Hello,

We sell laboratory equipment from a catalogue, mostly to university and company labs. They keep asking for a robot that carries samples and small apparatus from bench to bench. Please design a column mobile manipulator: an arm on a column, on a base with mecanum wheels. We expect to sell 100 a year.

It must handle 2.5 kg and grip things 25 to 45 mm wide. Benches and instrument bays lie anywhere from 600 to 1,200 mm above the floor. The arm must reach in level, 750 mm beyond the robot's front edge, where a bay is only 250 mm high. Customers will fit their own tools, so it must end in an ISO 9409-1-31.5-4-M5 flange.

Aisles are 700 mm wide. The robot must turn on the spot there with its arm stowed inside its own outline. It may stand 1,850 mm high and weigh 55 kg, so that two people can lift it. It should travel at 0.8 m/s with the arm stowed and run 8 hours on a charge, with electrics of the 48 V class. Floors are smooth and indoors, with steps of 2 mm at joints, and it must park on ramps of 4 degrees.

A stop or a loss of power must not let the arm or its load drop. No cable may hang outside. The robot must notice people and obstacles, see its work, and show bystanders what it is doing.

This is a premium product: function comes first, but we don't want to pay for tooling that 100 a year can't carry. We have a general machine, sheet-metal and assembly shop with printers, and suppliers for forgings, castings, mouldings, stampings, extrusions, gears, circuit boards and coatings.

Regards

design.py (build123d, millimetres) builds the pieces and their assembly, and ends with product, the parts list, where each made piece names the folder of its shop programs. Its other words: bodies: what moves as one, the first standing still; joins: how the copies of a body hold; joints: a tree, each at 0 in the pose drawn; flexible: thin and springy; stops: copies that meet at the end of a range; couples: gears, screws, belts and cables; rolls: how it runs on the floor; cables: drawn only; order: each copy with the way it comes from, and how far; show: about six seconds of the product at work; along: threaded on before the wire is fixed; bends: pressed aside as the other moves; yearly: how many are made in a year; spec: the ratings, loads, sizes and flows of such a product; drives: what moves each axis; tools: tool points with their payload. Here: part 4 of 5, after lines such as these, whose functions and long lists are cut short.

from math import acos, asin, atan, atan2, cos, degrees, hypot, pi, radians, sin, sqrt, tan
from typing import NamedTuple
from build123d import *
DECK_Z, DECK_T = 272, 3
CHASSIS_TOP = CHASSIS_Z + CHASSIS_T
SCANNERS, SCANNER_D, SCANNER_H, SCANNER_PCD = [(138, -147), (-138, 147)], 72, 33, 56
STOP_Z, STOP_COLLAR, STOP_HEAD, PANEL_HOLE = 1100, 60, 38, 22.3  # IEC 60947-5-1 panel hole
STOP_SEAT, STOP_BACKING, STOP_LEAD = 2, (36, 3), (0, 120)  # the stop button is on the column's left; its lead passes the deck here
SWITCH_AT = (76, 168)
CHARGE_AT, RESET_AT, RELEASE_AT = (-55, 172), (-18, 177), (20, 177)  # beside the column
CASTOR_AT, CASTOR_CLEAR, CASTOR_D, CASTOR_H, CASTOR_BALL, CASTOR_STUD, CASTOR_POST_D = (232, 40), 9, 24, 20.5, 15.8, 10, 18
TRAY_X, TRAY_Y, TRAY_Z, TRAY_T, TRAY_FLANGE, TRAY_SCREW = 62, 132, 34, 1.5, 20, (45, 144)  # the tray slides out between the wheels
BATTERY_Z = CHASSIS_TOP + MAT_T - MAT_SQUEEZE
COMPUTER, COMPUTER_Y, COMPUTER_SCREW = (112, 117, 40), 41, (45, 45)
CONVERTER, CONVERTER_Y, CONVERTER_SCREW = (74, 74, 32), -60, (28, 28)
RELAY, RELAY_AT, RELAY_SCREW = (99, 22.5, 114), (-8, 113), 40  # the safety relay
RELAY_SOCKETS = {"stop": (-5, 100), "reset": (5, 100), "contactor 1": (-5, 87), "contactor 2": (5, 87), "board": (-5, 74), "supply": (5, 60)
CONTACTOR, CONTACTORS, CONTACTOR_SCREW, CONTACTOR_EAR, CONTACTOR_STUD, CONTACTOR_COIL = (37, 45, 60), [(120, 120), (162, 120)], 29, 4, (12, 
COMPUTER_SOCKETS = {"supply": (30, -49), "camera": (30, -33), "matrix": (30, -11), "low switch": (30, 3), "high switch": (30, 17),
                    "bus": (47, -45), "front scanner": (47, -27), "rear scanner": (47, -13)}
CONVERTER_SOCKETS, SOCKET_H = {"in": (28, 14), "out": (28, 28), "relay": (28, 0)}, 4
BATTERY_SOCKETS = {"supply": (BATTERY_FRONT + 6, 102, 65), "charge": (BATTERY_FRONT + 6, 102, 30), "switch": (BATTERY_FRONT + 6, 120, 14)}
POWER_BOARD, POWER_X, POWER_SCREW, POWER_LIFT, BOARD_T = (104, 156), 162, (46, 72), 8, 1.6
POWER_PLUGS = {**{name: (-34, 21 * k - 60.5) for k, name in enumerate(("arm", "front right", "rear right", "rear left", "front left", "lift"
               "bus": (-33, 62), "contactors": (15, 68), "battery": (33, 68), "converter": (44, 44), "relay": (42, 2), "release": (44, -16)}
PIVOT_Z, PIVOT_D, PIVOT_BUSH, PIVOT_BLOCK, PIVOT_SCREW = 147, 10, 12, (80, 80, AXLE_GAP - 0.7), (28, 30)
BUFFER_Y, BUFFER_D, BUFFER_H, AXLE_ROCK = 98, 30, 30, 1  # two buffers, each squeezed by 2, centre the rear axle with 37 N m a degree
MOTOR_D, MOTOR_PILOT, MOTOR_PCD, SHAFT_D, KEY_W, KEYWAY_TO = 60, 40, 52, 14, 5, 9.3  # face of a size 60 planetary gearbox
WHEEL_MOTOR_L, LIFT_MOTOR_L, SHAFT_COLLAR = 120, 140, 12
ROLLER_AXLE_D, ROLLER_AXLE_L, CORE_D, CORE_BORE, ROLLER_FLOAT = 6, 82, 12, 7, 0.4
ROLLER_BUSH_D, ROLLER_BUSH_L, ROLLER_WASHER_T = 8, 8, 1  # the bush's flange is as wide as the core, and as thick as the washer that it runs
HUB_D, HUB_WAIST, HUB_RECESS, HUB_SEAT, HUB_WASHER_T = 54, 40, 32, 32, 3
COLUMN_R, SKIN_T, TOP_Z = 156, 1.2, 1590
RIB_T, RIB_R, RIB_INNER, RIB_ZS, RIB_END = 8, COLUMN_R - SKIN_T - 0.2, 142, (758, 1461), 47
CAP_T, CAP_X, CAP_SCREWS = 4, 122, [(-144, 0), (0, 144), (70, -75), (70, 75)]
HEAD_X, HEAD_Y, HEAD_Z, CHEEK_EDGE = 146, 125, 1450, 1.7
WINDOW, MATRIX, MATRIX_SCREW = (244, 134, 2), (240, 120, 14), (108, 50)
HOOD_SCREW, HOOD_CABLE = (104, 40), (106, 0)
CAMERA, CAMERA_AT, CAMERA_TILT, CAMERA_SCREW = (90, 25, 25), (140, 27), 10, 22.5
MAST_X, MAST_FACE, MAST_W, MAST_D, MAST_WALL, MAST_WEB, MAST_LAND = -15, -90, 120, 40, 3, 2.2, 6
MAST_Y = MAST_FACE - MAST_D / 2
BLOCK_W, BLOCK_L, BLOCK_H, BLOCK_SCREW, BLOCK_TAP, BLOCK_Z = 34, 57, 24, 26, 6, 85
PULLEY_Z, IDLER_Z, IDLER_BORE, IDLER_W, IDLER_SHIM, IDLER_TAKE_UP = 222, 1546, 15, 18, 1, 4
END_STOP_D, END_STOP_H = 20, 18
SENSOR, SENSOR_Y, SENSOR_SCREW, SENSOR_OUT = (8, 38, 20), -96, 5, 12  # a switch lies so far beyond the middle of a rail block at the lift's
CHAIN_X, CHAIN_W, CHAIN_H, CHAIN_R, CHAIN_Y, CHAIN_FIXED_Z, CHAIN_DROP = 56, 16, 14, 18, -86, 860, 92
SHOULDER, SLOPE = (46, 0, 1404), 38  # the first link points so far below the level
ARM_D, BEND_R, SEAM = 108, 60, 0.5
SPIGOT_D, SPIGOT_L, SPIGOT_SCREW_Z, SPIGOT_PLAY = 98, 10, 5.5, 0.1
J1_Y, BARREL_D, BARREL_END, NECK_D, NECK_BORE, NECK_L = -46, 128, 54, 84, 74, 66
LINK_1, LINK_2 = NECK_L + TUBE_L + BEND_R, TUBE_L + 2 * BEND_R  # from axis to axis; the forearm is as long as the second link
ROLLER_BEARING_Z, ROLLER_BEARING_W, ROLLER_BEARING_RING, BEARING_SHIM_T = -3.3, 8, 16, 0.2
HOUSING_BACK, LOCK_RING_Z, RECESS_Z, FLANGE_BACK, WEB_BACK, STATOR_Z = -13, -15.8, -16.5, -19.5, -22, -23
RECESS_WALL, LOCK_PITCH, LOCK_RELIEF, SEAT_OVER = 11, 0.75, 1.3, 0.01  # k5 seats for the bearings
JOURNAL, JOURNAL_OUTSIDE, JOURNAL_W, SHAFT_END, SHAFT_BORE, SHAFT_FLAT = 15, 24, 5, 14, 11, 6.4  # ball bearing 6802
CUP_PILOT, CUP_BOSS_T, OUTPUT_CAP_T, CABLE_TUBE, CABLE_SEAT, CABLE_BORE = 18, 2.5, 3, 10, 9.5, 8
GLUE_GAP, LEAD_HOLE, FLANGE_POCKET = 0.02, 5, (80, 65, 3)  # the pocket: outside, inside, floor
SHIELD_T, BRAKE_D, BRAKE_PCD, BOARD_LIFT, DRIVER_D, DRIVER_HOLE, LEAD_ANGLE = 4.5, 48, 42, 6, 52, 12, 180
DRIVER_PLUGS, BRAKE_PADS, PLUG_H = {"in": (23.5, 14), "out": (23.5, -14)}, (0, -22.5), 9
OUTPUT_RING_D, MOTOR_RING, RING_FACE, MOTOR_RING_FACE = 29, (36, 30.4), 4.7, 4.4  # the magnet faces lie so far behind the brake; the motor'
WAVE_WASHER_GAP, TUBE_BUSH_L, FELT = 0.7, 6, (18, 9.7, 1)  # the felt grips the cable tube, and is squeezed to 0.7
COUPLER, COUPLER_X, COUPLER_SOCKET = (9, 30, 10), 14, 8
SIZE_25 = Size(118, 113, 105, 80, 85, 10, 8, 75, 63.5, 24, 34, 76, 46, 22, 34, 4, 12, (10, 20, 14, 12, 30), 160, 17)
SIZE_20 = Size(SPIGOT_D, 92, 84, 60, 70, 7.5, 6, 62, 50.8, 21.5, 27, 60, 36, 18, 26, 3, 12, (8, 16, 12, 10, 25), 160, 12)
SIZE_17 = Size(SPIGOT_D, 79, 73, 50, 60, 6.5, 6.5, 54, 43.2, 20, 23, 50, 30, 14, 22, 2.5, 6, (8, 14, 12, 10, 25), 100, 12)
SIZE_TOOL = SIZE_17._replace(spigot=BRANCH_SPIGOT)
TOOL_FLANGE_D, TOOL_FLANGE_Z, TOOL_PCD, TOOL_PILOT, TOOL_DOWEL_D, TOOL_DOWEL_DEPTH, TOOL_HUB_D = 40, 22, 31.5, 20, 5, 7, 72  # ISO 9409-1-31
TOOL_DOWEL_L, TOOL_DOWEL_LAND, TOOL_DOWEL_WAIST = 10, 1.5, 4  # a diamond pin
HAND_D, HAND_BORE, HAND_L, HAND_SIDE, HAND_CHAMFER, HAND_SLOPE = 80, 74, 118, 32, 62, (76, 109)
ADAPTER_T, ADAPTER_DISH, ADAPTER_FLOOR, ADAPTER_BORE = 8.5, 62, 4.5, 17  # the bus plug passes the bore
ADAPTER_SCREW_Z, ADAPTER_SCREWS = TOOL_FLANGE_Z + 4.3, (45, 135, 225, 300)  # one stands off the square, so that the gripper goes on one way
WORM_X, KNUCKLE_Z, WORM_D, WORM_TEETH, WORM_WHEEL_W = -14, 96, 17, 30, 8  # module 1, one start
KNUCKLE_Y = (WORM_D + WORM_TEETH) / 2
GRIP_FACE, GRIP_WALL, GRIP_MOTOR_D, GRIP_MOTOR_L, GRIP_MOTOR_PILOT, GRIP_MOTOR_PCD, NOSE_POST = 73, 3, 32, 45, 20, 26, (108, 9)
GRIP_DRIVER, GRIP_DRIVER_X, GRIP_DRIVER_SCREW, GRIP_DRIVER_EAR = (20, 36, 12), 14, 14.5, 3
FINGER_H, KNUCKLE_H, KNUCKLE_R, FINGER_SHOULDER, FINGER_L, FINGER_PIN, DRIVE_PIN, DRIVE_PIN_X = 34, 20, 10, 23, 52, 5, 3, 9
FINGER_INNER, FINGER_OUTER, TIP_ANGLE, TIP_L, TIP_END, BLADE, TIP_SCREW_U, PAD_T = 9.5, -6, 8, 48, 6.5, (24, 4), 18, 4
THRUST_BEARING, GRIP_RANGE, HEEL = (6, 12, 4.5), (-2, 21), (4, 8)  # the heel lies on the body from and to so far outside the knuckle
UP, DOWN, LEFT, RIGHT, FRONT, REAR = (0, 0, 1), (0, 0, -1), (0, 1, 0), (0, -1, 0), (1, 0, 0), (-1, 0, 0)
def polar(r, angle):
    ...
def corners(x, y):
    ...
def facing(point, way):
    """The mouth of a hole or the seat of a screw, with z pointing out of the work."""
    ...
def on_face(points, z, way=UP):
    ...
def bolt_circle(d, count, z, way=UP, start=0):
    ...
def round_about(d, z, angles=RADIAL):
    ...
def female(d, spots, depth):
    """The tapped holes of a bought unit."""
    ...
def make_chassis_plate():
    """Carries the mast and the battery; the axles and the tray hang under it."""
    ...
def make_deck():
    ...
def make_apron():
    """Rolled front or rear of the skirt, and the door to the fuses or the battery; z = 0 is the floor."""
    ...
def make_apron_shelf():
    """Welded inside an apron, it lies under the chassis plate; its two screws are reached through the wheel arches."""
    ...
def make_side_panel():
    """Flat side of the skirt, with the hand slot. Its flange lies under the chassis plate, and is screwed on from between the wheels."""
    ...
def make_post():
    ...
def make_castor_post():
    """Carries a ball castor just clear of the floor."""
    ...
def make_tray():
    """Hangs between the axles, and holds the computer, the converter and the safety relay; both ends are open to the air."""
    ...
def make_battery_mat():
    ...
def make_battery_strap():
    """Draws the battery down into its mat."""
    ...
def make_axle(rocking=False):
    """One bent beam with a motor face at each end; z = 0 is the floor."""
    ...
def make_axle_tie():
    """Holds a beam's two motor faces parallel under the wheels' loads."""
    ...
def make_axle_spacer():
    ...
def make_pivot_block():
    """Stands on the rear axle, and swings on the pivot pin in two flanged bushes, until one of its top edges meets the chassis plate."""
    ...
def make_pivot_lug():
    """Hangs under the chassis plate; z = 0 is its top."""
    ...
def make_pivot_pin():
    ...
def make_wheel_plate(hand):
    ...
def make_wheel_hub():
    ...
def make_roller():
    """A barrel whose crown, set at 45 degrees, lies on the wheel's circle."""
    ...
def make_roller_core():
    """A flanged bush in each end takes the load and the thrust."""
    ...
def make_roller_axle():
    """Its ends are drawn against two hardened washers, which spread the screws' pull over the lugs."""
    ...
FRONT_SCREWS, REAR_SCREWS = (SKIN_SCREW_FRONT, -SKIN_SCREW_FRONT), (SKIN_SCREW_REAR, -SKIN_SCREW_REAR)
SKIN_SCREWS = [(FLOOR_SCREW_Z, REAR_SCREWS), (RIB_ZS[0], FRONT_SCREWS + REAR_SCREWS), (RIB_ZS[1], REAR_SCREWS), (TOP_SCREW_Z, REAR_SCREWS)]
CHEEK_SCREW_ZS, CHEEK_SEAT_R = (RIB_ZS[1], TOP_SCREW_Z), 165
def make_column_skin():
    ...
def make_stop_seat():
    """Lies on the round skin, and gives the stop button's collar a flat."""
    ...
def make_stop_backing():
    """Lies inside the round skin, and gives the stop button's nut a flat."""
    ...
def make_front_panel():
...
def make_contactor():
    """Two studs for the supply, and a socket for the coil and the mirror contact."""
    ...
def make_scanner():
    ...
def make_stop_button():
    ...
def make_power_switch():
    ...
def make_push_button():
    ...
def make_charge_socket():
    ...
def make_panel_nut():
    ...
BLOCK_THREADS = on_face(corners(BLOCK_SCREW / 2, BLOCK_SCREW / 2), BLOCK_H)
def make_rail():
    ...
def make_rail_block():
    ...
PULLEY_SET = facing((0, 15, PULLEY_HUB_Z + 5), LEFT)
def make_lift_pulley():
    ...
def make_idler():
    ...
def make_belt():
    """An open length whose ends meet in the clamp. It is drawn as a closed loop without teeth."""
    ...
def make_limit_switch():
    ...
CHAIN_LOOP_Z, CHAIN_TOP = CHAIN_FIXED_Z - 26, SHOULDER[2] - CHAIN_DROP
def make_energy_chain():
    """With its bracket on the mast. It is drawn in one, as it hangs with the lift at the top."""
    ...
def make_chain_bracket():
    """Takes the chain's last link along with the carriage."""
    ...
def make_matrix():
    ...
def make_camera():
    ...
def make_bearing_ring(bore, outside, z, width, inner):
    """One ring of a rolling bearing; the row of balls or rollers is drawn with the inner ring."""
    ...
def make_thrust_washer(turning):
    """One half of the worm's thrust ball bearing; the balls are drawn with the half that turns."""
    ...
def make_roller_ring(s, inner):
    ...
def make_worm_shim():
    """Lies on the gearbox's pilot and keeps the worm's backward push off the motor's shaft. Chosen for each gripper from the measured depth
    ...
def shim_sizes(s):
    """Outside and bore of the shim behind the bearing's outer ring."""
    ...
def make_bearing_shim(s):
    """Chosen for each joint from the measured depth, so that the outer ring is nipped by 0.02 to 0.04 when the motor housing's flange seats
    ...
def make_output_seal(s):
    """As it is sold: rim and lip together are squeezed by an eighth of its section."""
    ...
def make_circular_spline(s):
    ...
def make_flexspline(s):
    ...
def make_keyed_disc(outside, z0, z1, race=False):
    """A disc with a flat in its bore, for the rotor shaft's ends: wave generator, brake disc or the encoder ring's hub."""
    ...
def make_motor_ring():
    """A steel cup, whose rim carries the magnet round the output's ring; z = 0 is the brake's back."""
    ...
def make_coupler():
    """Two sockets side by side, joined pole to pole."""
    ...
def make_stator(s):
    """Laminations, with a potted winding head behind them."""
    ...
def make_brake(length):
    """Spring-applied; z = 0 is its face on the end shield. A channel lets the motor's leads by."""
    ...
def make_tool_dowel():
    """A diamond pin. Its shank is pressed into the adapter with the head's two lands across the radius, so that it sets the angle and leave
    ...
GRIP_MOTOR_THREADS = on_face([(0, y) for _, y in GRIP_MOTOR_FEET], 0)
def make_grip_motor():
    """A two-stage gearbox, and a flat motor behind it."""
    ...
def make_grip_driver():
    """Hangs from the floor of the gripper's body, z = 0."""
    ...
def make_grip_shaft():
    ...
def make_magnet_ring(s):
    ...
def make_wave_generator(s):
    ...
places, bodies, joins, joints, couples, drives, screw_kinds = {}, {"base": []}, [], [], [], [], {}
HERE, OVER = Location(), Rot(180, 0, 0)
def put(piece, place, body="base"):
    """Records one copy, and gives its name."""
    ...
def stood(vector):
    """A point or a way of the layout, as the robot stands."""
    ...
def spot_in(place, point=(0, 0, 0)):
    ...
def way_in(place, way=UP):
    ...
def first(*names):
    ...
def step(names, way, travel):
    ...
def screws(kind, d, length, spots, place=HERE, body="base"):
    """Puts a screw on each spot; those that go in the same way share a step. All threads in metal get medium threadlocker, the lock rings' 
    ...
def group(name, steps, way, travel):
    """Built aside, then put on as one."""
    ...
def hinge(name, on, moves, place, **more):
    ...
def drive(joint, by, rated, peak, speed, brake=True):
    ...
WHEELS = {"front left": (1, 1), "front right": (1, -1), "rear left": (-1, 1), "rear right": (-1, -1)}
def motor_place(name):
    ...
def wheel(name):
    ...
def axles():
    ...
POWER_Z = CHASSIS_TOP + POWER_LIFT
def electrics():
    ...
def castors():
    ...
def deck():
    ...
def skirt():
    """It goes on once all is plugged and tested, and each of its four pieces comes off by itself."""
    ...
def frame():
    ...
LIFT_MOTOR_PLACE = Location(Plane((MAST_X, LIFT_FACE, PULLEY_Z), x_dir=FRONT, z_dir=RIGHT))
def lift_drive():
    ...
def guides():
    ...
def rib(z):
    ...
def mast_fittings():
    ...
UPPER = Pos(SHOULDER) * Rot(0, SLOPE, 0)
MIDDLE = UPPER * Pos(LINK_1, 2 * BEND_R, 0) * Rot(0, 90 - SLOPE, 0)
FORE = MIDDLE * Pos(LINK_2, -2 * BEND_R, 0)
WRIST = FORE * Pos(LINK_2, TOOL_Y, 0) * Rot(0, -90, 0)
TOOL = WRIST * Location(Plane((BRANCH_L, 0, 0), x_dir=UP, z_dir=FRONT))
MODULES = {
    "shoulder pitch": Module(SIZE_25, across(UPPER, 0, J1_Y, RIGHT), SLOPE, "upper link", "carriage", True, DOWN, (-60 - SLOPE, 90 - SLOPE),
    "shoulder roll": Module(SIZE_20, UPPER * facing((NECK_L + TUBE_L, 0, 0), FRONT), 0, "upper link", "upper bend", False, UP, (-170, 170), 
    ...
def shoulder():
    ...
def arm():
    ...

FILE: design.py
def gripper():
    at, ahead = TOOL, way_in(TOOL)
    worm_place = at * Pos(WORM_X, 0, 0)
    motor = worm_place * Pos(0, 0, GRIP_FACE)
    body, worm, unit = put("Gripper body", at, "hand"), put("Worm", worm_place, "worm"), [put("Gripper motor", motor, "hand"), put("Gripper motor shaft", motor, "worm")]
    bearing = [put("Thrust bearing shaft washer", worm_place * Pos(0, 0, WORM_SHOULDER), "worm"), put("Thrust bearing housing washer", worm_place * Pos(0, 0, WORM_SHOULDER), "hand")]
    joins.append([bearing[1], body, "glue"])
    hinge("worm", "hand", "worm", worm_place)
    worm_steps = [first(*unit), step(put("Worm shim", worm_place, "hand"), ahead, 12), step(worm, ahead, 12),
                  *screws("Set screw", 3, 4, [facing((0, 6.5, WORM_SET_Z), LEFT)], worm_place, "worm")]
    steps = [first(body), step(bearing, way_in(at, DOWN), 120), *group("worm drive", worm_steps, way_in(at, DOWN), 120),
             *screws("Cap screw", 3, 8, on_face(GRIP_MOTOR_FEET, GRIP_FACE + GRIP_WALL), at, "hand"),
             step(put("Gripper driver", at * Pos(GRIP_DRIVER_X, 0, GRIP_FACE), "hand"), way_in(at, DOWN), 80),
             *screws("Cap screw", 3, 8, on_face(GRIP_DRIVER_FEET, GRIP_FACE - GRIP_DRIVER_EAR, DOWN), at, "hand")]
    for side, name, spot in zip((-1, 1), ("left finger", "right finger"), KNUCKLE_SPOTS):
        place = at * Location(Plane((WORM_X, side * KNUCKLE_Y, KNUCKLE_Z), x_dir=UP, z_dir=(side, 0, 0)))
        inward = way_in(place * TIP_PLACE, LEFT)
        finger, tip, wheel_ = put("Finger", place, name), put("Finger tip", place, name), put("Worm wheel", place * (OVER if side < 0 else HERE), name)
        insert, pad = put("Insert M3", place * TIP_SCREW * Pos(0, 0, -BLADE[1]), name), put("Finger pad", place * TIP_PLACE * Pos(TIP_L / 2, 0, 0) * Rot(-90, 0, 0), name)
        key, pin = put("Drive pin", place * Pos(DRIVE_PIN_X, 0, -KNUCKLE_H / 2), name), put("Knuckle pin", at * spot * Pos(0, 0, -36), "hand")
        joins.extend([[insert, tip, "press"], [pad, tip, "glue"], [key, finger, "press"], [pin, body, "press"]])  # the knurled insert is melted in
        hinge(name, "hand", name, place * OVER, range=list(GRIP_RANGE))
        finger_steps = [first(finger), step(wheel_, way_in(place, REAR), 35), step(key, way_in(place), 25),
                        *group(name + " tip", [first(tip), step(insert, inward, 10)], way_in(place * TIP_PLACE, RIGHT), 15),
                        *screws("Countersunk screw", 3, 8, [TIP_SCREW], place, name), step(pad, inward, 5)]
        steps += [*group(name, finger_steps, way_in(at, (0, side, 0)), 40), step(pin, way_in(at, REAR), 48)]
    # The worm drives both fingers; here the left one leads, and its drive gives the torque of the two together
    couples.append({"follows": "worm", "drive": "left finger", "ratio": -WORM_TEETH, "between": [worm, "Worm wheel-1"]})
    couples.append({"follows": "right finger", "drive": "worm", "ratio": -1 / WORM_TEETH, "between": ["Worm wheel-2", worm]})
    drive("left finger", unit, 8, 10, 18, brake=False)
    floor = TOOL_FLANGE_Z + ADAPTER_FLOOR
    adapter, dowel = put("Gripper adapter", at, "hand"), put("Tool dowel", at * Pos(0, TOOL_PCD / 2, floor - TOOL_DOWEL_L), "hand")
    joins.append([dowel, adapter, "press"])
    return [*group("adapter", [first(adapter), step(dowel, way_in(at, DOWN), 15)], ahead, 12), *screws("Countersunk screw", 5, 10, bolt_circle(TOOL_PCD, 4, floor, start=45), at, "hand"),
            *group("gripper", steps, ahead, 35), *screws("Countersunk screw", 3, 8, round_about(HAND_D, ADAPTER_SCREW_Z, ADAPTER_SCREWS), at, "hand")]

# ---- Skin and head
def stop_button():
    """On the column's left; its nut is turned through the arm's slot."""
    def at(y):
        return facing((0, y, STOP_Z), LEFT)

    flat = COLUMN_R + STOP_SEAT
    return [step(put("Stop seat", Pos(0, 0, STOP_Z)), LEFT, 50), step(put("Stop collar", at(flat)), LEFT, 50), step(put("Stop button", at(flat + 1.5)), LEFT, 50),
            step(put("Stop backing", Pos(0, 0, STOP_Z)), RIGHT, 50), step(put("Panel nut", at(COLUMN_R - SKIN_T - STOP_BACKING[1])), RIGHT, 50)]

def skin_and_head():
    def front(x):
        return Location(Plane((x, 0, HEAD_MIDDLE), x_dir=LEFT, z_dir=FRONT))

    top = Pos(0, 0, TOP_Z)
    housing, window, hood = put("Display housing", HERE), put("Window", front(HEAD_X - WINDOW[2])), put("Camera hood", top)
    inserts = [put("Insert M4", top * spot) for spot in on_face(HOOD_FEET, 0, DOWN)]
    joins.extend([[window, housing, "glue"], *[[insert, hood, "press"] for insert in inserts]])  # the window is taped on, and the knurled inserts are melted in
    display = [first(housing), step(put("LED matrix", front(MATRIX_BACK)), FRONT, 30), *screws("Cap screw", 3, 10, MATRIX_SPOTS), step(window, FRONT, 10)]
    cap = [first(hood), step(inserts, DOWN, 10), step(put("Camera", top * CAMERA_PLACE), way_in(CAMERA_PLACE), 40), *screws("Cap screw", 3, 8, on_face(CAMERA_FEET, -5, DOWN), top * CAMERA_PLACE),
           step(put("Top cap", Pos(0, 0, TOP_Z - CAP_T)), DOWN, 10), *screws("Cap screw", 4, 10, on_face(HOOD_FEET, TOP_Z - CAP_T, DOWN))]
    return [step(put("Column skin", HERE), UP, 1330), *screws("Button screw", 3, 8, [spot for z, angles in SKIN_SCREWS for spot in round_about(2 * COLUMN_R, z, angles)]),
            *stop_button(), *group("display", display, FRONT, 110), *screws("Cap screw", 3, 16, [spot for z in CHEEK_SCREW_ZS for spot in round_about(2 * CHEEK_SEAT_R, z, FRONT_SCREWS)]),
            *group("top cap", cap, UP, 20), *screws("Countersunk screw", 4, 12, on_face(CAP_SCREWS, TOP_Z))]


order = [*frame(), *lift_drive(), *axles(), *castors(), *electrics(), *deck(), *guides(), *rib(RIB_ZS[0]), *shoulder(), *rib(RIB_ZS[1]), *mast_fittings(),
         *arm(), *gripper(), *skin_and_head(), *skirt(), *[s for name in WHEELS for s in wheel(name)]]


# ======== Cables
def lead(d, colour, *way):
    """A cable along these corners, each a body and a point, with round bends."""
    points, through = [Vector(point) for _, point in way], []
    runs = [b - a for a, b in zip(points, points[1:])]
    for k, (body, _) in enumerate(way):
        before, after = runs[max(k - 1, 0)], runs[min(k, len(runs) - 1)]
        reach = 3.2 * d * tan(radians(before.get_angle(after)) / 2)
        for run, side in ((before, -1), (after, 1)) if reach > 0.2 else ((after, 0),):
            through.append([body, stood(points[k] + run.normalized() * side * reach), stood(run.normalized())])
    return {"d": d, "finish": colour + " plastic", "through": through}


def harness(*way):
    """The arm's bus of eight wires: two red and two black of 0.75 mm2, and four blue of 0.25 mm2 for CAN, logic and brakes. Each colour is drawn as one strand."""
    strands = {"red": (1.4, -1.4, 0), "black": (0, 1.4, 1.4), "blue": (-1.4, 0, -1.4)}
    return [lead(2.5, colour, *[(body, Vector(point) + shift) for body, point in way]) for colour, shift in strands.items()]


def on(body, place, *points):
    return [(body, spot_in(place, point)) for point in points]


def in_base(*points):
    return on("base", HERE, *points)


def from_board(plug, z, aside=0):
    """Up out of a plug of the power board."""
    x, y = POWER_PLUGS[plug]
    return in_base((POWER_X + x + aside, y, POWER_Z + BOARD_T + PLUG_H), (POWER_X + x + aside, y, z))


def from_computer(socket, z):
    x, y = COMPUTER_SOCKETS[socket]
    return in_base((x, COMPUTER_Y + y, TRAY_Z + TRAY_T + COMPUTER[2] + SOCKET_H), (x, COMPUTER_Y + y, z))


def from_converter(socket, z):
    x, y = CONVERTER_SOCKETS[socket]
    return in_base((x, CONVERTER_Y + y, TRAY_Z + TRAY_T + CONVERTER[2] + SOCKET_H), (x, CONVERTER_Y + y, z))


def from_relay(socket, x, z):
    """Forward out of a terminal of the safety relay, and then up."""
    y, height = RELAY_SOCKETS[socket]
    y, height = RELAY_AT[1] + y, TRAY_Z + TRAY_T + height
    return in_base((RELAY_AT[0] + RELAY[0] / 2 + SOCKET_H, y, height), (x, y, height), (x, y, z))


def up_the_mast(x, low, high):
    return in_base((MAST_X + x, MAST_Y, low), (MAST_X + x, MAST_Y, high))


def from_driver(name, plug):
    """Out of a plug of a joint's board, and clear of it."""
    m, (x, y) = MODULES[name], DRIVER_PLUGS[plug]
    top = m.size.board_z - BOARD_T - PLUG_H
    return on(m.housing, m.place, (x, -y, top), (x, -y, top - 9))


def through_joint(name, plug):
    """From a plug of the board, round, and through the cable tube, in which the leads twist, to the output."""
    m = MODULES[name]
    rear, front = tube_ends(m.size)
    return from_driver(name, plug) + on(m.housing, m.place, (0, 0, rear - PLUG_H - 8), (0, 0, rear)) + on(m.output, m.place, (0, 0, front))


def from_coupler(name, side):
    """Out of a socket of the coupler on a joint's output, and clear of it."""
    m = MODULES[name]
    top = m.size.spline_front + OUTPUT_CAP_T + COUPLER[2]
    return on(m.output, m.output_place, *[(COUPLER_X, side * COUPLER_SOCKET, z) for z in (top, top + 12)])


def pigtail(name, plug):
    """A module's own lead, from its board to its coupler. The contacts are threaded through the tube and clicked into their plugs on the bench."""
    way, end = through_joint(name, plug), from_coupler(name, -1)
    m = MODULES[name]
    return harness(*way, *on(m.output, m.output_place, (0, 0, m.size.spline_front + OUTPUT_CAP_T + COUPLER[2] + 12)), *end[::-1])


def spare_turn(body, place, start):
    """A loose turn about the place's z axis: 130 mm of slack, so that the lead is plugged before its seam is closed."""
    return on(body, place, *[(*polar(26, start + 90 * k), 3 * k - 4.5) for k in range(4)])


def joint_leads(name):
    """The motor's three phases (PTFE wire of 0.5 mm2, 1.4 across, twisted) and the brake's pair, to the board."""
    m = MODULES[name]
    s, pads = m.size, BRAKE_PCD / 2
    phases = [(*polar(r, LEAD_ANGLE), z) for r, z in ((s.lead_r, s.stator_back), (s.lead_r, s.shield_back - 2), (pads, s.board_z))]
    return [lead(3, "orange", *on(m.housing, m.place, *phases)), lead(1.6, "white", *on(m.housing, m.place, *[(BRAKE_PADS[0], -BRAKE_PADS[1], z) for z in (s.brake_back, s.board_z)]))]


def wheel_lead(name):
    ahead, side = WHEELS[name]
    socket = on("base" if ahead > 0 else "rear axle", motor_place(name), *[(MOTOR_D / 2 + MOTOR_SOCKET + x, 0, 16 - WHEEL_MOTOR_L) for x in (38, 0)])
    y = socket[0][1][1]
    down = in_base((64, y, 214)) if ahead > 0 else in_base((44, y, 222), (44, y, 118), (-64, y, 118))
    return lead(6, "grey", *from_board(name, down[0][1][2]), *down, *socket)


def stop_leads():
    """The stop circuit, and the battery's plus through both contactors."""
    stud_y, stud_h = CONTACTOR_STUD
    top, over = CHASSIS_TOP + CONTACTOR[2], 254
    studs = [[in_base((x, y + side * stud_y, top + stud_h), (x, y + side * stud_y, over)) for side in (-1, 1)] for x, y in CONTACTORS]
    leads = [lead(5, "red", *from_board("contactors", over, pole), *near[::-1]) for pole, (near, _) in zip((-3.6, 3.6), studs)] + [lead(5, "red", *studs[0][1], *studs[1][1][::-1])]
    for k, ((x, y), z) in enumerate(zip(CONTACTORS, (246, 262)), 1):
        leads.append(lead(3.5, "black", *in_base((x + CONTACTOR_COIL, y, top + SOCKET_H), (x + CONTACTOR_COIL, y, z)), *from_relay(f"contactor {k}", 65, z)[::-1]))
    return leads + [lead(4, "yellow", *in_base((0, COLUMN_R + STOP_SEAT - 43.5, STOP_Z), (0, 92, STOP_Z), (0, 138, 900), (0, 138, 340), (*STOP_LEAD, 290), (*STOP_LEAD, 208)), *from_relay("stop", 59, 208)[::-1]),
                    lead(4, "black", *in_base((*RESET_AT, DECK_Z - 40), (*RESET_AT, 200)), *from_relay("reset", 59, 200)[::-1]),
                    lead(4, "grey", *from_board("relay", 218), *in_base((140, 82, 218), (95, 82, 218)), *from_relay("board", 71, 218)[::-1]),
                    lead(4, "black", *from_board("release", 212), *in_base((140, 82, 212), (100, 82, 212), (*RELEASE_AT, 212), (*RELEASE_AT, DECK_Z - 40))),
                    lead(3, "red", *from_converter("relay", 112), *in_base((56, -40, 112)), *from_relay("supply", 56, 112)[1::-1])]


def base_leads():
    supply, charge, switch = ((x, y, BATTERY_Z + z) for x, y, z in BATTERY_SOCKETS.values())
    lift = on("base", LIFT_MOTOR_PLACE, *[(MOTOR_D / 2 + MOTOR_SOCKET + x, 0, 16 - LIFT_MOTOR_L) for x in (37, 0)])
    (front_x, front_y), (rear_x, rear_y) = SCANNERS
    return [lead(8, "red", *in_base(supply, (40, *supply[1:]), (100, 76, supply[2]), (158, 44, supply[2])), *from_board("battery", supply[2])[::-1]),
            lead(5, "red", *in_base((*CHARGE_AT, DECK_Z - 30), (*CHARGE_AT, charge[2]), (CHARGE_AT[0], *charge[1:]), charge)),
            lead(4, "black", *in_base((*SWITCH_AT, DECK_Z - 40), (*SWITCH_AT, switch[2]), (0, *switch[1:]), switch)),
            *[wheel_lead(name) for name in WHEELS], lead(6, "grey", *from_board("lift", PULLEY_Z), *in_base((72, 44, PULLEY_Z)), *lift),
            lead(4, "red", *from_board("converter", 229), *in_base((48, -32, 229), (48, -32, 135)), *from_converter("in", 95)[::-1]),
            lead(3.5, "red", *from_converter("out", 100), *from_computer("supply", 100)[::-1]),
            lead(3, "blue", *from_board("bus", 230), *in_base((54, 13, 230), (54, 13, 130)), *from_computer("bus", 100)[::-1]),
            lead(3.5, "black", *in_base((front_x, front_y, DECK_Z - 9), (front_x, front_y, 245), (50, -70, 245), (50, 30, 245), (50, 30, 130)), *from_computer("front scanner", 100)[::-1]),
            lead(3.5, "black", *in_base((rear_x, rear_y, DECK_Z - 9), (rear_x, rear_y, 245), (58, rear_y, 245), (58, 33, 245), (58, 33, 135)), *from_computer("rear scanner", 100)[::-1])]


def column_leads():
    camera, matrix = Pos(0, 0, TOP_Z) * CAMERA_PLACE, (MATRIX_BACK - 6, -40, HEAD_MIDDLE)
    leads = [lead(3.5, "black", *from_computer("camera", 130), *up_the_mast(8, 130, CAMERA_CABLE_Z),
                  *in_base((75, MAST_Y, CAMERA_CABLE_Z), (75, -40, CAMERA_CABLE_Z), (*HOOD_CABLE, CAMERA_CABLE_Z)), *on("base", camera, (0, 0, (HOOD_CABLE[0] - CAMERA_AT[0]) / cos(radians(CAMERA_TILT))), (0, 0, 0))),
             lead(3.5, "black", *from_computer("matrix", 138), *up_the_mast(16, 138, MATRIX_CABLE_Z), *in_base((68, MAST_Y, MATRIX_CABLE_Z), (68, -40, MATRIX_CABLE_Z), (105, *matrix[1:]), matrix))]
    for socket, x, low, z in zip(("low switch", "high switch"), (-22, -14), (104, 110), SENSOR_ZS):
        outside, hole = MAST_REAR - SENSOR[0] + 1.5, z + SENSOR_LEAD
        leads.append(lead(2.2, "black", *from_computer(socket, low), *up_the_mast(x, low, hole), *in_base((outside, MAST_Y, hole), (outside, MAST_Y, z + SENSOR[2] / 2))))
    return leads


def arm_leads():
    loop = CHAIN_LOOP_Z - CHAIN_R
    to_shoulder = [*from_board("arm", 202), *in_base((116, -38, 202), (58, -33, 202), (58, -33, 146)), *up_the_mast(23, 146, ARM_CABLE_Z),
                   *in_base((CHAIN_X, MAST_Y, ARM_CABLE_Z), (CHAIN_X, CHAIN_FIXED_Y, CHAIN_FIXED_Z + 30), (CHAIN_X, CHAIN_FIXED_Y, loop + 10.5), (CHAIN_X, CHAIN_FIXED_Y + 10.5, loop),
                            (CHAIN_X, CHAIN_Y - 10.5, loop), (CHAIN_X, CHAIN_Y, loop + 10.5), (CHAIN_X, CHAIN_Y, CHAIN_LOOP_Z + 4)),
                   *on("carriage", HERE, (CHAIN_X, CHAIN_Y, CHAIN_TOP), (CHAIN_X, CHAIN_Y, CHAIN_TOP + 40), (SHOULDER[0], CHAIN_Y + 2, SHOULDER[2]))]
    in_bend = facing((*(BEND_AXIS.position + Vector(BEND_R, 0).rotate(Axis.Z, -45)),), (1, 1, 0))  # halfway round a bend
    driver, clear = GRIP_FACE - GRIP_DRIVER[2], WORM_X + GRIP_MOTOR_D / 2 + 4.5
    # A loose turn lies beside the gripper's motor, so that the bus is plugged before the gripper goes on
    beside_motor = [(clear, 0, 29), (clear, 21, 34), (27, 21, 35), (27, -21, 38), (clear, -21, 44), (clear, 20, 52), (16, 27, 51), (27, 16, 50)]
    return [*harness(*to_shoulder, *through_joint("shoulder pitch", "in")[::-1]),  # the shoulder's own lead, laid into the opened chain
            *harness(*from_driver("shoulder pitch", "out"), *on("upper link", UPPER, (48, 47, 14), (53, 14, 14)), *spare_turn("upper link", UPPER * facing((98, 0, 0), FRONT), 0), *from_driver("shoulder roll", "in")[::-1]),
            *pigtail("shoulder roll", "out"), *pigtail("upper pitch", "in"), *pigtail("elbow", "out"), *pigtail("forearm roll", "in"), *pigtail("wrist pitch", "out"),
            *harness(*from_coupler("shoulder roll", 1), *spare_turn("upper bend", UPPER * Pos(LINK_1, 0, 0) * in_bend, 0), *from_coupler("upper pitch", 1)[::-1]),
            *harness(*from_driver("upper pitch", "out"), *on("middle link", MIDDLE, (60, 25, 14)), *spare_turn("middle link", MIDDLE * facing((LINK_2 / 2, 0, 0), FRONT), 0), *from_driver("elbow", "in")[::-1]),
            *harness(*from_coupler("elbow", 1), *spare_turn("elbow bend", FORE * Rot(0, 180, 0) * in_bend * OVER, 0), *from_coupler("forearm roll", 1)[::-1]),
            *harness(*from_driver("forearm roll", "out"), *spare_turn("forearm", FORE * facing((180, 0, 0), FRONT), 0), *on("forearm", FORE, (225, -21, -14)), *from_driver("wrist pitch", "in")[::-1]),
            *harness(*from_coupler("wrist pitch", 1), *on("wrist", WRIST, (-26, -8, 20), (-26, 14, 23.5)), *from_driver("tool roll", "in")[::-1]),
            *harness(*through_joint("tool roll", "out"), *on("hand", TOOL, *beside_motor, (GRIP_DRIVER_X + 4, 0, 50), (GRIP_DRIVER_X + 4, 0, driver))),
            lead(3, "orange", *on("hand", TOOL, (WORM_X + GRIP_MOTOR_D / 2 - 0.2, 0, 40), (GRIP_DRIVER_X - 2, 6, 40), (GRIP_DRIVER_X - 2, 6, driver))),
            *[one for name in MODULES for one in joint_leads(name)]]


def copies(piece, shape):
    return [place * shape for place in places[piece]]


if __name__ == "__main__":
    assembly = Compound(children=[
        *copies("Chassis plate", make_chassis_plate()),  # Chassis plate
        *copies("Post", make_post()),  # Post
        *copies("Mast", make_mast()),  # Mast
        *copies("Lift motor", make_gear_motor(LIFT_MOTOR_L)),  # Lift motor
        *copies("Lift motor shaft", make_motor_shaft(LIFT_SHAFT_L)),  # Lift motor shaft
        *copies("Lift bracket", make_lift_bracket()),  # Lift bracket
        *copies("Lift pulley", make_lift_pulley()),  # Lift pulley
        *copies("Front axle", make_axle()),  # Front axle
        *copies("Wheel motor", make_gear_motor(WHEEL_MOTOR_L)),  # Wheel motor
        *copies("Wheel motor shaft", make_motor_shaft(WHEEL_SHAFT_L)),  # Wheel motor shaft
        *copies("Axle tie", make_axle_tie()),  # Axle tie
        *copies("Axle spacer", make_axle_spacer()),  # Axle spacer
        *copies("Pivot lug", make_pivot_lug()),  # Pivot lug
        *copies("Pivot block", make_pivot_block()),  # Pivot block
        *copies("Rear axle", make_axle(rocking=True)),  # Rear axle
        *copies("Pivot bush", make_flanged_bush(PIVOT_D, PIVOT_BUSH, 18, 16)),  # Pivot bush
        *copies("Axle buffer", make_buffer(BUFFER_D, BUFFER_H)),  # Axle buffer
        *copies("Pivot pin", make_pivot_pin()),  # Pivot pin
        *copies("Pivot clip", make_e_clip()),  # Pivot clip
        *copies("Castor post", make_castor_post()),  # Castor post
        *copies("Castor", make_castor()),  # Castor
        *copies("Castor ball", make_castor_ball()),  # Castor ball
        *copies("Tray", make_tray()),  # Tray
        *copies("Safety relay", make_safety_relay()),  # Safety relay
        *copies("Contactor", make_contactor()),  # Contactor
        *copies("Computer", make_case(COMPUTER, COMPUTER_SCREW, COMPUTER_SOCKETS)),  # Computer
        *copies("Converter", make_case(CONVERTER, CONVERTER_SCREW, CONVERTER_SOCKETS)),  # Converter
        *copies("Grommet", make_grommet()),  # Grommet
        *copies("Battery mat", make_battery_mat()),  # Battery mat
        *copies("Battery", make_battery()),  # Battery
        *copies("Battery strap", make_battery_strap()),  # Battery strap
        *copies("Board spacer M3", make_ring(6, 3.2, 0, POWER_LIFT)),  # Board spacer M3
        *copies("Power board", make_power_board()),  # Power board
        *copies("Apron", make_apron()),  # Apron
        *copies("Apron shelf", make_apron_shelf()),  # Apron shelf
        *copies("Side panel", make_side_panel()),  # Side panel
        *copies("Deck", make_deck()),  # Deck
        *copies("Scanner", make_scanner()),  # Scanner
        *copies("Stop collar", make_ring(STOP_COLLAR, PANEL_HOLE, 0, 1.5)),  # Stop collar
        *copies("Stop button", make_stop_button()),  # Stop button
        *copies("Power switch", make_power_switch()),  # Power switch
        *copies("Charge socket", make_charge_socket()),  # Charge socket
        *copies("Reset button", make_push_button()),  # Reset button
        *copies("Release button", make_push_button()),  # Release button
        *copies("Panel nut", make_panel_nut()),  # Panel nut
        *copies("Floor plate", make_floor_plate()),  # Floor plate
        *copies("Rail", make_rail()),  # Rail
        *copies("Rail block", make_rail_block()),  # Rail block
        *copies("End stop", make_buffer(END_STOP_D, END_STOP_H)),  # End stop
        *copies("Idler bridge", make_idler_bridge()),  # Idler bridge
        *copies("Idler axle", make_idler_axle()),  # Idler axle
        *copies("Idler", make_idler()),  # Idler
        *copies("Idler inner ring", make_ring(18, IDLER_BORE, -IDLER_W / 2, IDLER_W / 2)),  # Idler inner ring
        *copies("Idler shim", make_ring(17.8, IDLER_BORE + 0.1, 0, IDLER_SHIM)),  # Idler shim
        *copies("Lift belt", make_belt()),  # Lift belt
        *copies("Rib", make_rib()),  # Rib
        *copies("Carriage plate", make_carriage_plate()),  # Carriage plate
        *copies("Belt clamp", make_belt_clamp()),  # Belt clamp
        *copies("Belt clamp cover", make_belt_clamp_cover()),  # Belt clamp cover
        *copies("Chain bracket", make_chain_bracket()),  # Chain bracket
        *copies("Shoulder", make_shoulder()),  # Shoulder
        *copies("Motor housing 25", make_motor_housing(SIZE_25)),  # Motor housing 25
        *copies("Stator 25", make_stator(SIZE_25)),  # Stator 25
        *copies("End shield 25", make_end_shield(SIZE_25)),  # End shield 25
        *copies("Flexspline 25", make_flexspline(SIZE_25)),  # Flexspline 25
        *copies("Rotor shaft 25", make_rotor_shaft(SIZE_25)),  # Rotor shaft 25
        *copies("Magnet ring 25", make_magnet_ring(SIZE_25)),  # Magnet ring 25
        *copies("Wave generator 25", make_wave_generator(SIZE_25)),  # Wave generator 25
        *copies("Rotor bearing inner ring", make_bearing_ring(JOURNAL, JOURNAL_OUTSIDE, 0, JOURNAL_W, True)),  # Rotor bearing inner ring
        *copies("Rotor bearing outer ring", make_bearing_ring(JOURNAL, JOURNAL_OUTSIDE, 0, JOURNAL_W, False)),  # Rotor bearing outer ring
        *copies("Bearing housing 25", make_bearing_housing(SIZE_25)),  # Bearing housing 25
        *copies("Output seal 25", make_output_seal(SIZE_25)),  # Output seal 25
        *copies("Circular spline 25", make_circular_spline(SIZE_25)),  # Circular spline 25
        *copies("Output cap 25", make_output_cap(SIZE_25)),  # Output cap 25
        *copies("Cable tube 25", make_cable_tube(SIZE_25)),  # Cable tube 25
        *copies("Motor encoder ring", make_motor_ring()),  # Motor encoder ring
        *copies("Output encoder ring", make_ring(OUTPUT_RING_D, CABLE_TUBE + 0.05, 0, 1.6)),  # Output encoder ring
        *copies("Tube bush", make_ring(SHAFT_BORE + 0.04, CABLE_TUBE + 0.08, 0, TUBE_BUSH_L, 0.15)),  # Tube bush
        *copies("Felt ring", make_ring(*FELT[:2], -FELT[2], 0)),  # Felt ring
        *copies("Bus coupler", make_coupler()),  # Bus coupler
        *copies("Output bearing 25 inner ring", make_roller_ring(SIZE_25, True)),  # Output bearing 25 inner ring
        *copies("Output bearing 25 outer ring", make_roller_ring(SIZE_25, False)),  # Output bearing 25 outer ring
        *copies("Lead bush", make_ring(LEAD_HOLE + 0.1, 3.4, 0, SHIELD_T + 1, 0.2)),  # Lead bush
        *copies("Output flange 25", make_output_flange(SIZE_25)),  # Output flange 25
        *copies("Lock ring 25", make_lock_ring(SIZE_25)),  # Lock ring 25
        *copies("Bearing shim 25", make_bearing_shim(SIZE_25)),  # Bearing shim 25
        *copies("Wave washer", make_ring(23.6, 19.4, 0, WAVE_WASHER_GAP + 0.2)),  # Wave washer
        *copies("Double brake", make_brake(SIZE_25.brake)),  # Double brake
        *copies("Double brake disc", make_keyed_disc(33, -4, -2)),  # Double brake disc
        *copies("Board spacer M2.5", make_ring(5, 2.7, 0, BOARD_LIFT)),  # Board spacer M2.5
        *copies("Driver board", make_driver_board()),  # Driver board
        *copies("Shoulder cover", make_end_cover(BARREL_D, SIZE_25.spigot)),  # Shoulder cover
        *copies("Link tube", make_link_tube()),  # Link tube
        *copies("Motor housing 20", make_motor_housing(SIZE_20)),  # Motor housing 20
        *copies("Stator 20", make_stator(SIZE_20)),  # Stator 20
        *copies("End shield 20", make_end_shield(SIZE_20)),  # End shield 20
        *copies("Flexspline 20", make_flexspline(SIZE_20)),  # Flexspline 20
        *copies("Rotor shaft 20", make_rotor_shaft(SIZE_20)),  # Rotor shaft 20
        *copies("Magnet ring 20", make_magnet_ring(SIZE_20)),  # Magnet ring 20
        *copies("Wave generator 20", make_wave_generator(SIZE_20)),  # Wave generator 20
        *copies("Bearing housing 20", make_bearing_housing(SIZE_20)),  # Bearing housing 20
        *copies("Output seal 20", make_output_seal(SIZE_20)),  # Output seal 20
        *copies("Circular spline 20", make_circular_spline(SIZE_20)),  # Circular spline 20
        *copies("Output cap 20", make_output_cap(SIZE_20)),  # Output cap 20
        *copies("Cable tube 20", make_cable_tube(SIZE_20)),  # Cable tube 20
        *copies("Output bearing 20 inner ring", make_roller_ring(SIZE_20, True)),  # Output bearing 20 inner ring
        *copies("Output bearing 20 outer ring", make_roller_ring(SIZE_20, False)),  # Output bearing 20 outer ring
        *copies("Output flange 20", make_output_flange(SIZE_20)),  # Output flange 20
        *copies("Lock ring 20", make_lock_ring(SIZE_20)),  # Lock ring 20
        *copies("Bearing shim 20", make_bearing_shim(SIZE_20)),  # Bearing shim 20
        *copies("Brake", make_brake(SIZE_20.brake)),  # Brake
        *copies("Brake disc", make_keyed_disc(33, -4, -2)),  # Brake disc
        *copies("Mast grommet", make_push_grommet(MAST_WALL + 2)),  # Mast grommet
        *copies("Limit switch", make_limit_switch()),  # Limit switch
        *copies("Energy chain", make_energy_chain()),  # Energy chain
        *copies("Top plate", make_top_plate()),  # Top plate
        *copies("Front panel", make_front_panel()),  # Front panel
        *copies("Bend", make_bend()),  # Bend
        *copies("Link ring", make_link_ring()),  # Link ring
        *copies("Motor housing 17", make_motor_housing(SIZE_17)),  # Motor housing 17
        *copies("Stator 17", make_stator(SIZE_17)),  # Stator 17
        *copies("End shield 17", make_end_shield(SIZE_17)),  # End shield 17
        *copies("Flexspline 17", make_flexspline(SIZE_17)),  # Flexspline 17
        *copies("Rotor shaft 17", make_rotor_shaft(SIZE_17)),  # Rotor shaft 17
        *copies("Magnet ring 17", make_magnet_ring(SIZE_17)),  # Magnet ring 17
        *copies("Wave generator 17", make_wave_generator(SIZE_17)),  # Wave generator 17
        *copies("Bearing housing 17", make_bearing_housing(SIZE_17)),  # Bearing housing 17
        *copies("Output seal 17", make_output_seal(SIZE_17)),  # Output seal 17
        *copies("Circular spline 17", make_circular_spline(SIZE_17)),  # Circular spline 17
        *copies("Output cap 17", make_output_cap(SIZE_17)),  # Output cap 17
        *copies("Cable tube 17", make_cable_tube(SIZE_17)),  # Cable tube 17
        *copies("Output bearing 17 inner ring", make_roller_ring(SIZE_17, True)),  # Output bearing 17 inner ring
        *copies("Output bearing 17 outer ring", make_roller_ring(SIZE_17, False)),  # Output bearing 17 outer ring
        *copies("Output flange 17", make_output_flange(SIZE_17)),  # Output flange 17
        *copies("Lock ring 17", make_lock_ring(SIZE_17)),  # Lock ring 17
        *copies("Bearing shim 17", make_bearing_shim(SIZE_17)),  # Bearing shim 17
        *copies("Wrist tee", make_wrist_tee()),  # Wrist tee
        *copies("Tool bearing housing", make_bearing_housing(SIZE_TOOL)),  # Tool bearing housing
        *copies("Tool flange", make_tool_flange()),  # Tool flange
        *copies("Tool hub", make_output_flange(SIZE_TOOL)),  # Tool hub
        *copies("Wrist cover", make_end_cover(ARM_D, SPIGOT_D)),  # Wrist cover
        *copies("Gripper body", make_gripper_body()),  # Gripper body
        *copies("Worm", make_worm()),  # Worm
        *copies("Gripper motor", make_grip_motor()),  # Gripper motor
        *copies("Gripper motor shaft", make_grip_shaft()),  # Gripper motor shaft
        *copies("Worm shim", make_worm_shim()),  # Worm shim
        *copies("Thrust bearing shaft washer", make_thrust_washer(True)),  # Thrust bearing shaft washer
        *copies("Thrust bearing housing washer", make_thrust_washer(False)),  # Thrust bearing housing washer
        *copies("Finger", make_finger()),  # Finger
        *copies("Finger tip", make_finger_tip()),  # Finger tip
        *copies("Worm wheel", make_worm_wheel()),  # Worm wheel
        *copies("Insert M3", make_ring(4, 3, -4, 0)),  # Insert M3
        *copies("Finger pad", make_finger_pad()),  # Finger pad
        *copies("Drive pin", make_ring(DRIVE_PIN, 0, 0, KNUCKLE_H, 0.3)),  # Drive pin
        *copies("Knuckle pin", make_ring(FINGER_PIN, 0, 0, 36, 0.5)),  # Knuckle pin
        *copies("Tool dowel", make_tool_dowel()),  # Tool dowel
        *copies("Gripper adapter", make_gripper_adapter()),  # Gripper adapter
        *copies("Gripper driver", make_grip_driver()),  # Gripper driver
        *copies("Display housing", make_display_housing()),  # Display housing
        *copies("Window", make_window()),  # Window
        *copies("Camera hood", make_camera_hood()),  # Camera hood
        *copies("Insert M4", make_ring(5, 4, -6, 0)),  # Insert M4
        *copies("LED matrix", make_matrix()),  # LED matrix
        *copies("Camera", make_camera()),  # Camera

        *copies("Top cap", make_top_cap()),  # Top cap
        *copies("Column skin", make_column_skin()),  # Column skin
        *copies("Stop seat", make_stop_seat()),  # Stop seat
        *copies("Stop backing", make_stop_backing()),  # Stop backing
        *copies("Wheel hub", make_wheel_hub()),  # Wheel hub
        *copies("Wheel plate left", make_wheel_plate(1)),  # Wheel plate left
        *copies("Roller", make_roller()),  # Roller
        *copies("Roller core", make_roller_core()),  # Roller core
        *copies("Roller bush", make_flanged_bush(ROLLER_AXLE_D, ROLLER_BUSH_D, CORE_D, ROLLER_BUSH_L)),  # Roller bush
        *copies("Roller washer", make_ring(CORE_D, 4.3, 0, ROLLER_WASHER_T)),  # Roller washer
        *copies("Roller axle", make_roller_axle()),  # Roller axle
        *copies("Hub washer", make_ring(20, 5.3, 0, HUB_WASHER_T)),  # Hub washer
        *copies("Wheel plate right", make_wheel_plate(-1)),  # Wheel plate right
        *copies("Button screw M3x8", make_button_screw(3, 8)),  # Button screw M3x8
        *copies("Button screw M4x8", make_button_screw(4, 8)),  # Button screw M4x8
        *copies("Button screw M4x10", make_button_screw(4, 10)),  # Button screw M4x10
        *copies("Button screw M4x12", make_button_screw(4, 12)),  # Button screw M4x12
        *copies("Button screw M5x8", make_button_screw(5, 8)),  # Button screw M5x8
        *copies("Button screw M5x12", make_button_screw(5, 12)),  # Button screw M5x12
        *copies("Cap screw M2.5x8", make_cap_screw(2.5, 8)),  # Cap screw M2.5x8
        *copies("Cap screw M2.5x10", make_cap_screw(2.5, 10)),  # Cap screw M2.5x10
        *copies("Cap screw M2.5x12", make_cap_screw(2.5, 12)),  # Cap screw M2.5x12
        *copies("Cap screw M2.5x14", make_cap_screw(2.5, 14)),  # Cap screw M2.5x14
        *copies("Cap screw M2.5x25", make_cap_screw(2.5, 25)),  # Cap screw M2.5x25
        *copies("Cap screw M2.5x30", make_cap_screw(2.5, 30)),  # Cap screw M2.5x30
        *copies("Cap screw M3x8", make_cap_screw(3, 8)),  # Cap screw M3x8
        *copies("Cap screw M3x10", make_cap_screw(3, 10)),  # Cap screw M3x10
        *copies("Cap screw M3x12", make_cap_screw(3, 12)),  # Cap screw M3x12
        *copies("Cap screw M3x16", make_cap_screw(3, 16)),  # Cap screw M3x16
        *copies("Cap screw M4x10", make_cap_screw(4, 10)),  # Cap screw M4x10
        *copies("Cap screw M4x12", make_cap_screw(4, 12)),  # Cap screw M4x12
        *copies("Cap screw M4x14", make_cap_screw(4, 14)),  # Cap screw M4x14
        *copies("Cap screw M4x16", make_cap_screw(4, 16)),  # Cap screw M4x16
        *copies("Cap screw M4x20", make_cap_screw(4, 20)),  # Cap screw M4x20
        *copies("Cap screw M5x14", make_cap_screw(5, 14)),  # Cap screw M5x14
        *copies("Cap screw M5x16", make_cap_screw(5, 16)),  # Cap screw M5x16
        *copies("Cap screw M6x14", make_cap_screw(6, 14)),  # Cap screw M6x14
        *copies("Cap screw M6x16", make_cap_screw(6, 16)),  # Cap screw M6x16
        *copies("Cap screw M6x25", make_cap_screw(6, 25)),  # Cap screw M6x25
        *copies("Cap screw M6x40", make_cap_screw(6, 40)),  # Cap screw M6x40
        *copies("Countersunk screw M3x8", make_sunk_screw(3, 8)),  # Countersunk screw M3x8
        *copies("Countersunk screw M4x10", make_sunk_screw(4, 10)),  # Countersunk screw M4x10
        *copies("Countersunk screw M4x12", make_sunk_screw(4, 12)),  # Countersunk screw M4x12
        *copies("Countersunk screw M4x14", make_sunk_screw(4, 14)),  # Countersunk screw M4x14
        *copies("Countersunk screw M5x10", make_sunk_screw(5, 10)),  # Countersunk screw M5x10
        *copies("Countersunk screw M5x14", make_sunk_screw(5, 14)),  # Countersunk screw M5x14
        *copies("Countersunk screw M5x16", make_sunk_screw(5, 16)),  # Countersunk screw M5x16
        *copies("Countersunk screw M5x20", make_sunk_screw(5, 20)),  # Countersunk screw M5x20
        *copies("Countersunk screw M5x35", make_sunk_screw(5, 35)),  # Countersunk screw M5x35
        *copies("Countersunk screw M6x16", make_sunk_screw(6, 16)),  # Countersunk screw M6x16
        *copies("Countersunk screw M6x25", make_sunk_screw(6, 25)),  # Countersunk screw M6x25
        *copies("Set screw M3x4", make_set_screw(3, 4)),  # Set screw M3x4
        *copies("Set screw M4x8", make_set_screw(4, 8)),  # Set screw M4x8
    ])

# ======== The product
BODY_PAINT, ARM_PAINT, BLACK, GREY, BARE = "#3d414a paint", "#2c3843 paint", "#141416 paint", "#6b6f76 paint", "aluminium"
SHEET, BAR, CAST, PROFILE = "aluminium 5052-H32", "aluminium 6061-T6", "aluminium A356", "aluminium 6063-T6"


def made(material, finish, *names, **more):
    return {name: {"folder": name.lower().replace(" ", "_"), "material": material, "finish": finish, **more} for name in names}


def bought(name, finish, material, pieces, **more):
    """One unit; pieces gives the grams of each of its parts."""
    return {piece: {"bought": name, "finish": finish, "material": material, "grams": grams, **more} for piece, grams in pieces.items()}


def lock_threads(s, male):
    z = ROLLER_BEARING_BACK + 0.2 - LOCK_RELIEF if male else ROLLER_BEARING_BACK
    return [{"male": male, "d": lock_thread(s), "pitch": LOCK_PITCH, "from": [0, 0, LOCK_RING_Z], "to": [0, 0, z]}]


def module_pieces(n, s, reducer, motor, bearing, rating):
    """The friction shims under flexspline and circular spline are drawn as part of them."""
    return {**made(BAR, BARE, f"Motor housing {n}", f"Bearing housing {n}", f"End shield {n}", f"Output cap {n}"),
            **made(BAR, BARE, f"Output flange {n}", threads=lock_threads(s, True)), **made("stainless steel 303", "stainless steel", f"Lock ring {n}", threads=lock_threads(s, False)),
            **made("steel C45", "blackened steel", f"Rotor shaft {n}"), **made(PROFILE, BARE, f"Cable tube {n}"),
            **bought(f"strain wave reducer set, size {n}, {s.ratio}:1, hollow, with friction shims", "steel", "steel", dict(zip((f"Circular spline {n}", f"Flexspline {n}", f"Wave generator {n}"), reducer))),
            **bought(f"frameless brushless motor {s.stator} x {s.stator_l}, 48 V {rating}", "copper", "steel", dict(zip((f"Stator {n}", f"Magnet ring {n}"), motor))),
            **bought(f"crossed roller bearing RA{s.bore}08, {s.bore} x {s.bore + ROLLER_BEARING_RING} x {ROLLER_BEARING_W}", "steel", "steel",
                     {f"Output bearing {n} inner ring": bearing / 2, f"Output bearing {n} outer ring": bearing / 2}),
            **bought("shim ring {1:g} x {0:g}, from a set of 0.1 to 0.46 in steps of 0.02".format(*shim_sizes(s)), "steel", "spring steel", {f"Bearing shim {n}": 1}),
            **bought(f"lip seal {s.bore + 7} x {s.bore + 12} x 2.4 NBR", "black rubber", "rubber NBR", {f"Output seal {n}": 2})}


WHEEL_DRIVE = "servo gear motor 48 V 100 W, flat outrunner, planetary gearbox 25:1, with brake 0.1 N m, encoder and CAN driver"
LIFT_DRIVE = "servo gear motor 48 V 150 W, flat outrunner, planetary gearbox 25:1, with brake, absolute encoder and CAN driver"
GRIP_DRIVE = "flat brushless gear motor 32 x 45, 48 V 20 W, two-stage planetary gearbox 25:1"
GUIDE, CHAIN, STOP = "profile rail guide size 15, EGR15U with EGH15CA blocks", "energy chain 16 x 14, R18, with end brackets", "emergency stop button 22 mm, two NC contacts 24 V 3 A, with yellow collar"
CASTOR = "ball castor 24 x 20.5, ball 15.8, stud M6, 250 N"
STUD = [{"male": True, "d": 6, "pitch": 1, "from": [0, 0, 0], "to": [0, 0, -6]}]

product = {
    "name": "Column mobile manipulator on mecanum wheels",
    "yearly": 100,
    "pieces": {
        **made(SHEET, BODY_PAINT, "Apron", "Apron shelf", "Side panel", "Front panel", "Deck"), **made(SHEET, BODY_PAINT, "Column skin", inside=BLACK),
        **made(SHEET, BLACK, "Chassis plate", "Tray", "Battery strap", "Floor plate", "Rib", "Top plate"),
        **made(SHEET, "#2a2c30 paint", "Front axle", "Rear axle"), **made(SHEET, GREY, "Wheel plate left", "Wheel plate right"),
        **made(BAR, BARE, "Post", "Roller core", "Idler bridge", "Axle tie", "Axle spacer", "Pivot block", "Pivot lug", "Link ring", "Gripper adapter", "Tool bearing housing", "Tool flange"),
        **made(BAR, BARE, "Tool hub", threads=lock_threads(SIZE_TOOL, True)),
        **made(BAR, BLACK, "Castor post", "Wheel hub", "Carriage plate", "Belt clamp"), **made(PROFILE, BLACK, "Mast"),
        **made(BAR, ARM_PAINT, "Link tube", "Shoulder cover", "Wrist cover", "Gripper body", "Finger"), **made(CAST, ARM_PAINT, "Bend", "Shoulder", "Wrist tee"),
        **made("mild steel S235", "zinc steel", "Lift bracket", "Belt clamp cover"), **made("stainless steel 303", "stainless steel", "Pivot pin", "Roller axle", "Idler axle"),
        **made("steel C45", "blackened steel", "Worm"), **made("rubber NBR", "#33373c plastic", "Roller"),
        **made("PETG", BODY_PAINT, "Display housing", "Camera hood"), **made("ABS", "#3d414a plastic", "Top cap"), **made("acrylic", "#1c2426 plastic", "Window"),
        **made("PETG", "#d9c832 plastic", "Finger tip", "Stop seat", "Stop backing"), **made("rubber NBR", "#d9c832 plastic", "Finger pad"), **made("rubber NBR", "black rubber", "Battery mat"), **made("FR4", "green plastic", "Driver board", "Power board"),
        **module_pieces("25", SIZE_25, (170, 70, 130), (330, 90), 120, "200 W, 0.9 N m"), **module_pieces("20", SIZE_20, (90, 35, 65), (165, 40), 90, "150 W, 0.55 N m"),
        **module_pieces("17", SIZE_17, (62, 22, 44), (85, 17), 80, "50 W, 0.2 N m"),
        **bought("sealed ball bearing 61802, 15 x 24 x 5", "steel", "bearing steel 100Cr6", {"Rotor bearing inner ring": 3.5, "Rotor bearing outer ring": 3.9}),
        **bought("thrust ball bearing F6-12M, 6 x 12 x 4.5", "steel", "bearing steel 100Cr6", {"Thrust bearing shaft washer": 1.4, "Thrust bearing housing washer": 0.8}),
        **bought("bronze thrust washer 6.2 x 18, from a set of 1.2 to 1.7 in steps of 0.05", "bronze", "phosphor bronze", {"Worm shim": 2.9}),
        **bought("wave washer 23.6 x 19.4, free height 1.5, for bearing 6802", "steel", "spring steel", {"Wave washer": 0.4}, flexible=True),  # drawn without its waves
        **bought("spring-applied brake 48 x 12, 48 V 5 W, 0.6 N m", "blackened steel", "steel", {"Brake": 105, "Brake disc": 5}),
        **bought("spring-applied brake 48 x 17, two discs, 48 V 5 W, 1.2 N m", "blackened steel", "steel", {"Double brake": 145, "Double brake disc": 10}),
        **bought("magnetic encoder ring 36, 52 poles of 2 mm, on a steel cup", "#3a3028 plastic", "steel", {"Motor encoder ring": 16}),
        **bought("magnetic encoder ring 29 x 10, two tracks of 32 and 31 pole pairs, on a steel disc", "#3a3028 plastic", "steel", {"Output encoder ring": 4}),
        **bought("plain bush 10 x 11 x 6, self-lubricating", "#d9c832 plastic", "acetal (POM)", {"Tube bush": 0.2}), **bought("felt ring 9.7 x 18 x 1, self-adhesive", "white felt", "felt", {"Felt ring": 0.1}),
        **bought("coupler for two Micro-Fit plugs of 8 poles, self-adhesive", "black plastic", "PA6", {"Bus coupler": 5}),
        **bought("worm wheel, module 1, 30 teeth, throated for a 17 mm worm, bore 5, with pin hole", "bronze", "phosphor bronze", {"Worm wheel": 49}),
        **bought("brushless motor driver 48 V 2 A, with CAN", BLACK, "aluminium", {"Gripper driver": 12}),
        **bought("flanged plain bush 6 x 8 x 8, steel with PTFE lining", "steel", "steel", {"Roller bush": 1.7}), **bought("hardened washer 4.3 x 12 x 1, ISO 7093, 300 HV", "steel", "steel", {"Roller washer": 0.8}),
        **bought(CASTOR, "blackened steel", "steel", {"Castor": 34}, threads=[{"male": True, "d": 6, "pitch": 1, "from": [0, 0, 0], "to": [0, 0, CASTOR_STUD]}]), **bought(CASTOR, "blackened steel", "steel", {"Castor ball": 16}),
        **bought("safety relay 24 V, two channels, monitored reset, two instant and two delayed contacts of 6 A, set to 1 s", "#d9c832 plastic", "PC", {"Safety relay": 230}, threads=female(4, RELAY_THREADS, 8)),
        **bought("DC contactor 50 A, coil 24 V 3 W, with mirror contact", "black plastic", "PA6", {"Contactor": 150}),
        **bought("spacer 2.7 x 5 x 6", "brass", "brass", {"Board spacer M2.5": 0.7}), **bought("spacer 3.2 x 6 x 8", "brass", "brass", {"Board spacer M3": 1.4}),
        **bought(WHEEL_DRIVE, BLACK, "aluminium", {"Wheel motor": 1250}, threads=female(5, MOTOR_THREADS, 10)),
        **bought(WHEEL_DRIVE, "steel", "steel", {"Wheel motor shaft": 85}, threads=female(5, [Pos(0, 0, WHEEL_SHAFT_L)], 13)),
        **bought(LIFT_DRIVE, BLACK, "aluminium", {"Lift motor": 1550}, threads=female(5, MOTOR_THREADS, 10)), **bought(LIFT_DRIVE, "steel", "steel", {"Lift motor shaft": 85}),
        **bought(GRIP_DRIVE, "steel", "steel", {"Gripper motor": 120}, threads=female(3, GRIP_MOTOR_THREADS, 6)), **bought(GRIP_DRIVE, "steel", "steel", {"Gripper motor shaft": 4}),
        **bought(GUIDE, "steel", "steel", {"Rail": 1490}), **bought(GUIDE, "steel", "steel", {"Rail block": 150}, threads=female(4, BLOCK_THREADS, BLOCK_TAP)),
        **bought("timing pulley HTD 5M, 24 teeth, bore 14 with keyway", BARE, "aluminium", {"Lift pulley": 60}, threads=female(4, [PULLEY_SET], 8)),
        **bought("toothed idler HTD 5M, 24 teeth, on two ball bearings", BARE, "aluminium", {"Idler": 45, "Idler inner ring": 11}),
        **bought("timing belt HTD 5M-15, steel cord, open length", "black rubber", "rubber", {"Lift belt": 170}),
        **bought(CHAIN, "black plastic", "PA6", {"Energy chain": 76, "Chain bracket": 6}),
        **bought("rubber buffer 30 x 30, stud M6, 110 N a mm", "black rubber", "rubber", {"Axle buffer": 32}, threads=STUD), **bought("stop pin M6, steel core with rubber sleeve 20 x 18", "black rubber", "rubber", {"End stop": 22}, threads=STUD),
        **bought("inductive limit switch, flat, 24 V, range 5 mm", "black plastic", "PBT", {"Limit switch": 15}),  # a rail block passes it at 3 mm, without touching
        **bought("flanged plain bush 10 x 12 x 16", "dark grey plastic", "acetal (POM)", {"Pivot bush": 1}), "Pivot clip": {"bought": "DIN6799 8", "flexible": True},
        **bought("rubber grommet 30 x 36", "black rubber", "rubber", {"Grommet": 6}), **bought("slit rubber push-in grommet 8.5 x 14 x 5", "black rubber", "rubber", {"Mast grommet": 1}),
        **bought("rubber cable bush 3.4 x 5", "black rubber", "rubber", {"Lead bush": 0.1}),
        **bought("lithium-ion battery 44.4 V 31 Ah, with protection board, 40 A fuse, thermistor, switch input and charge input", "black plastic", "ABS", {"Battery": 8000}),
        **bought("fanless computer 24 V 35 W, with CAN, wireless and inertial unit", BLACK, "aluminium", {"Computer": 650}, threads=female(4, on_face(corners(*COMPUTER_SCREW), 0, DOWN), 8)),
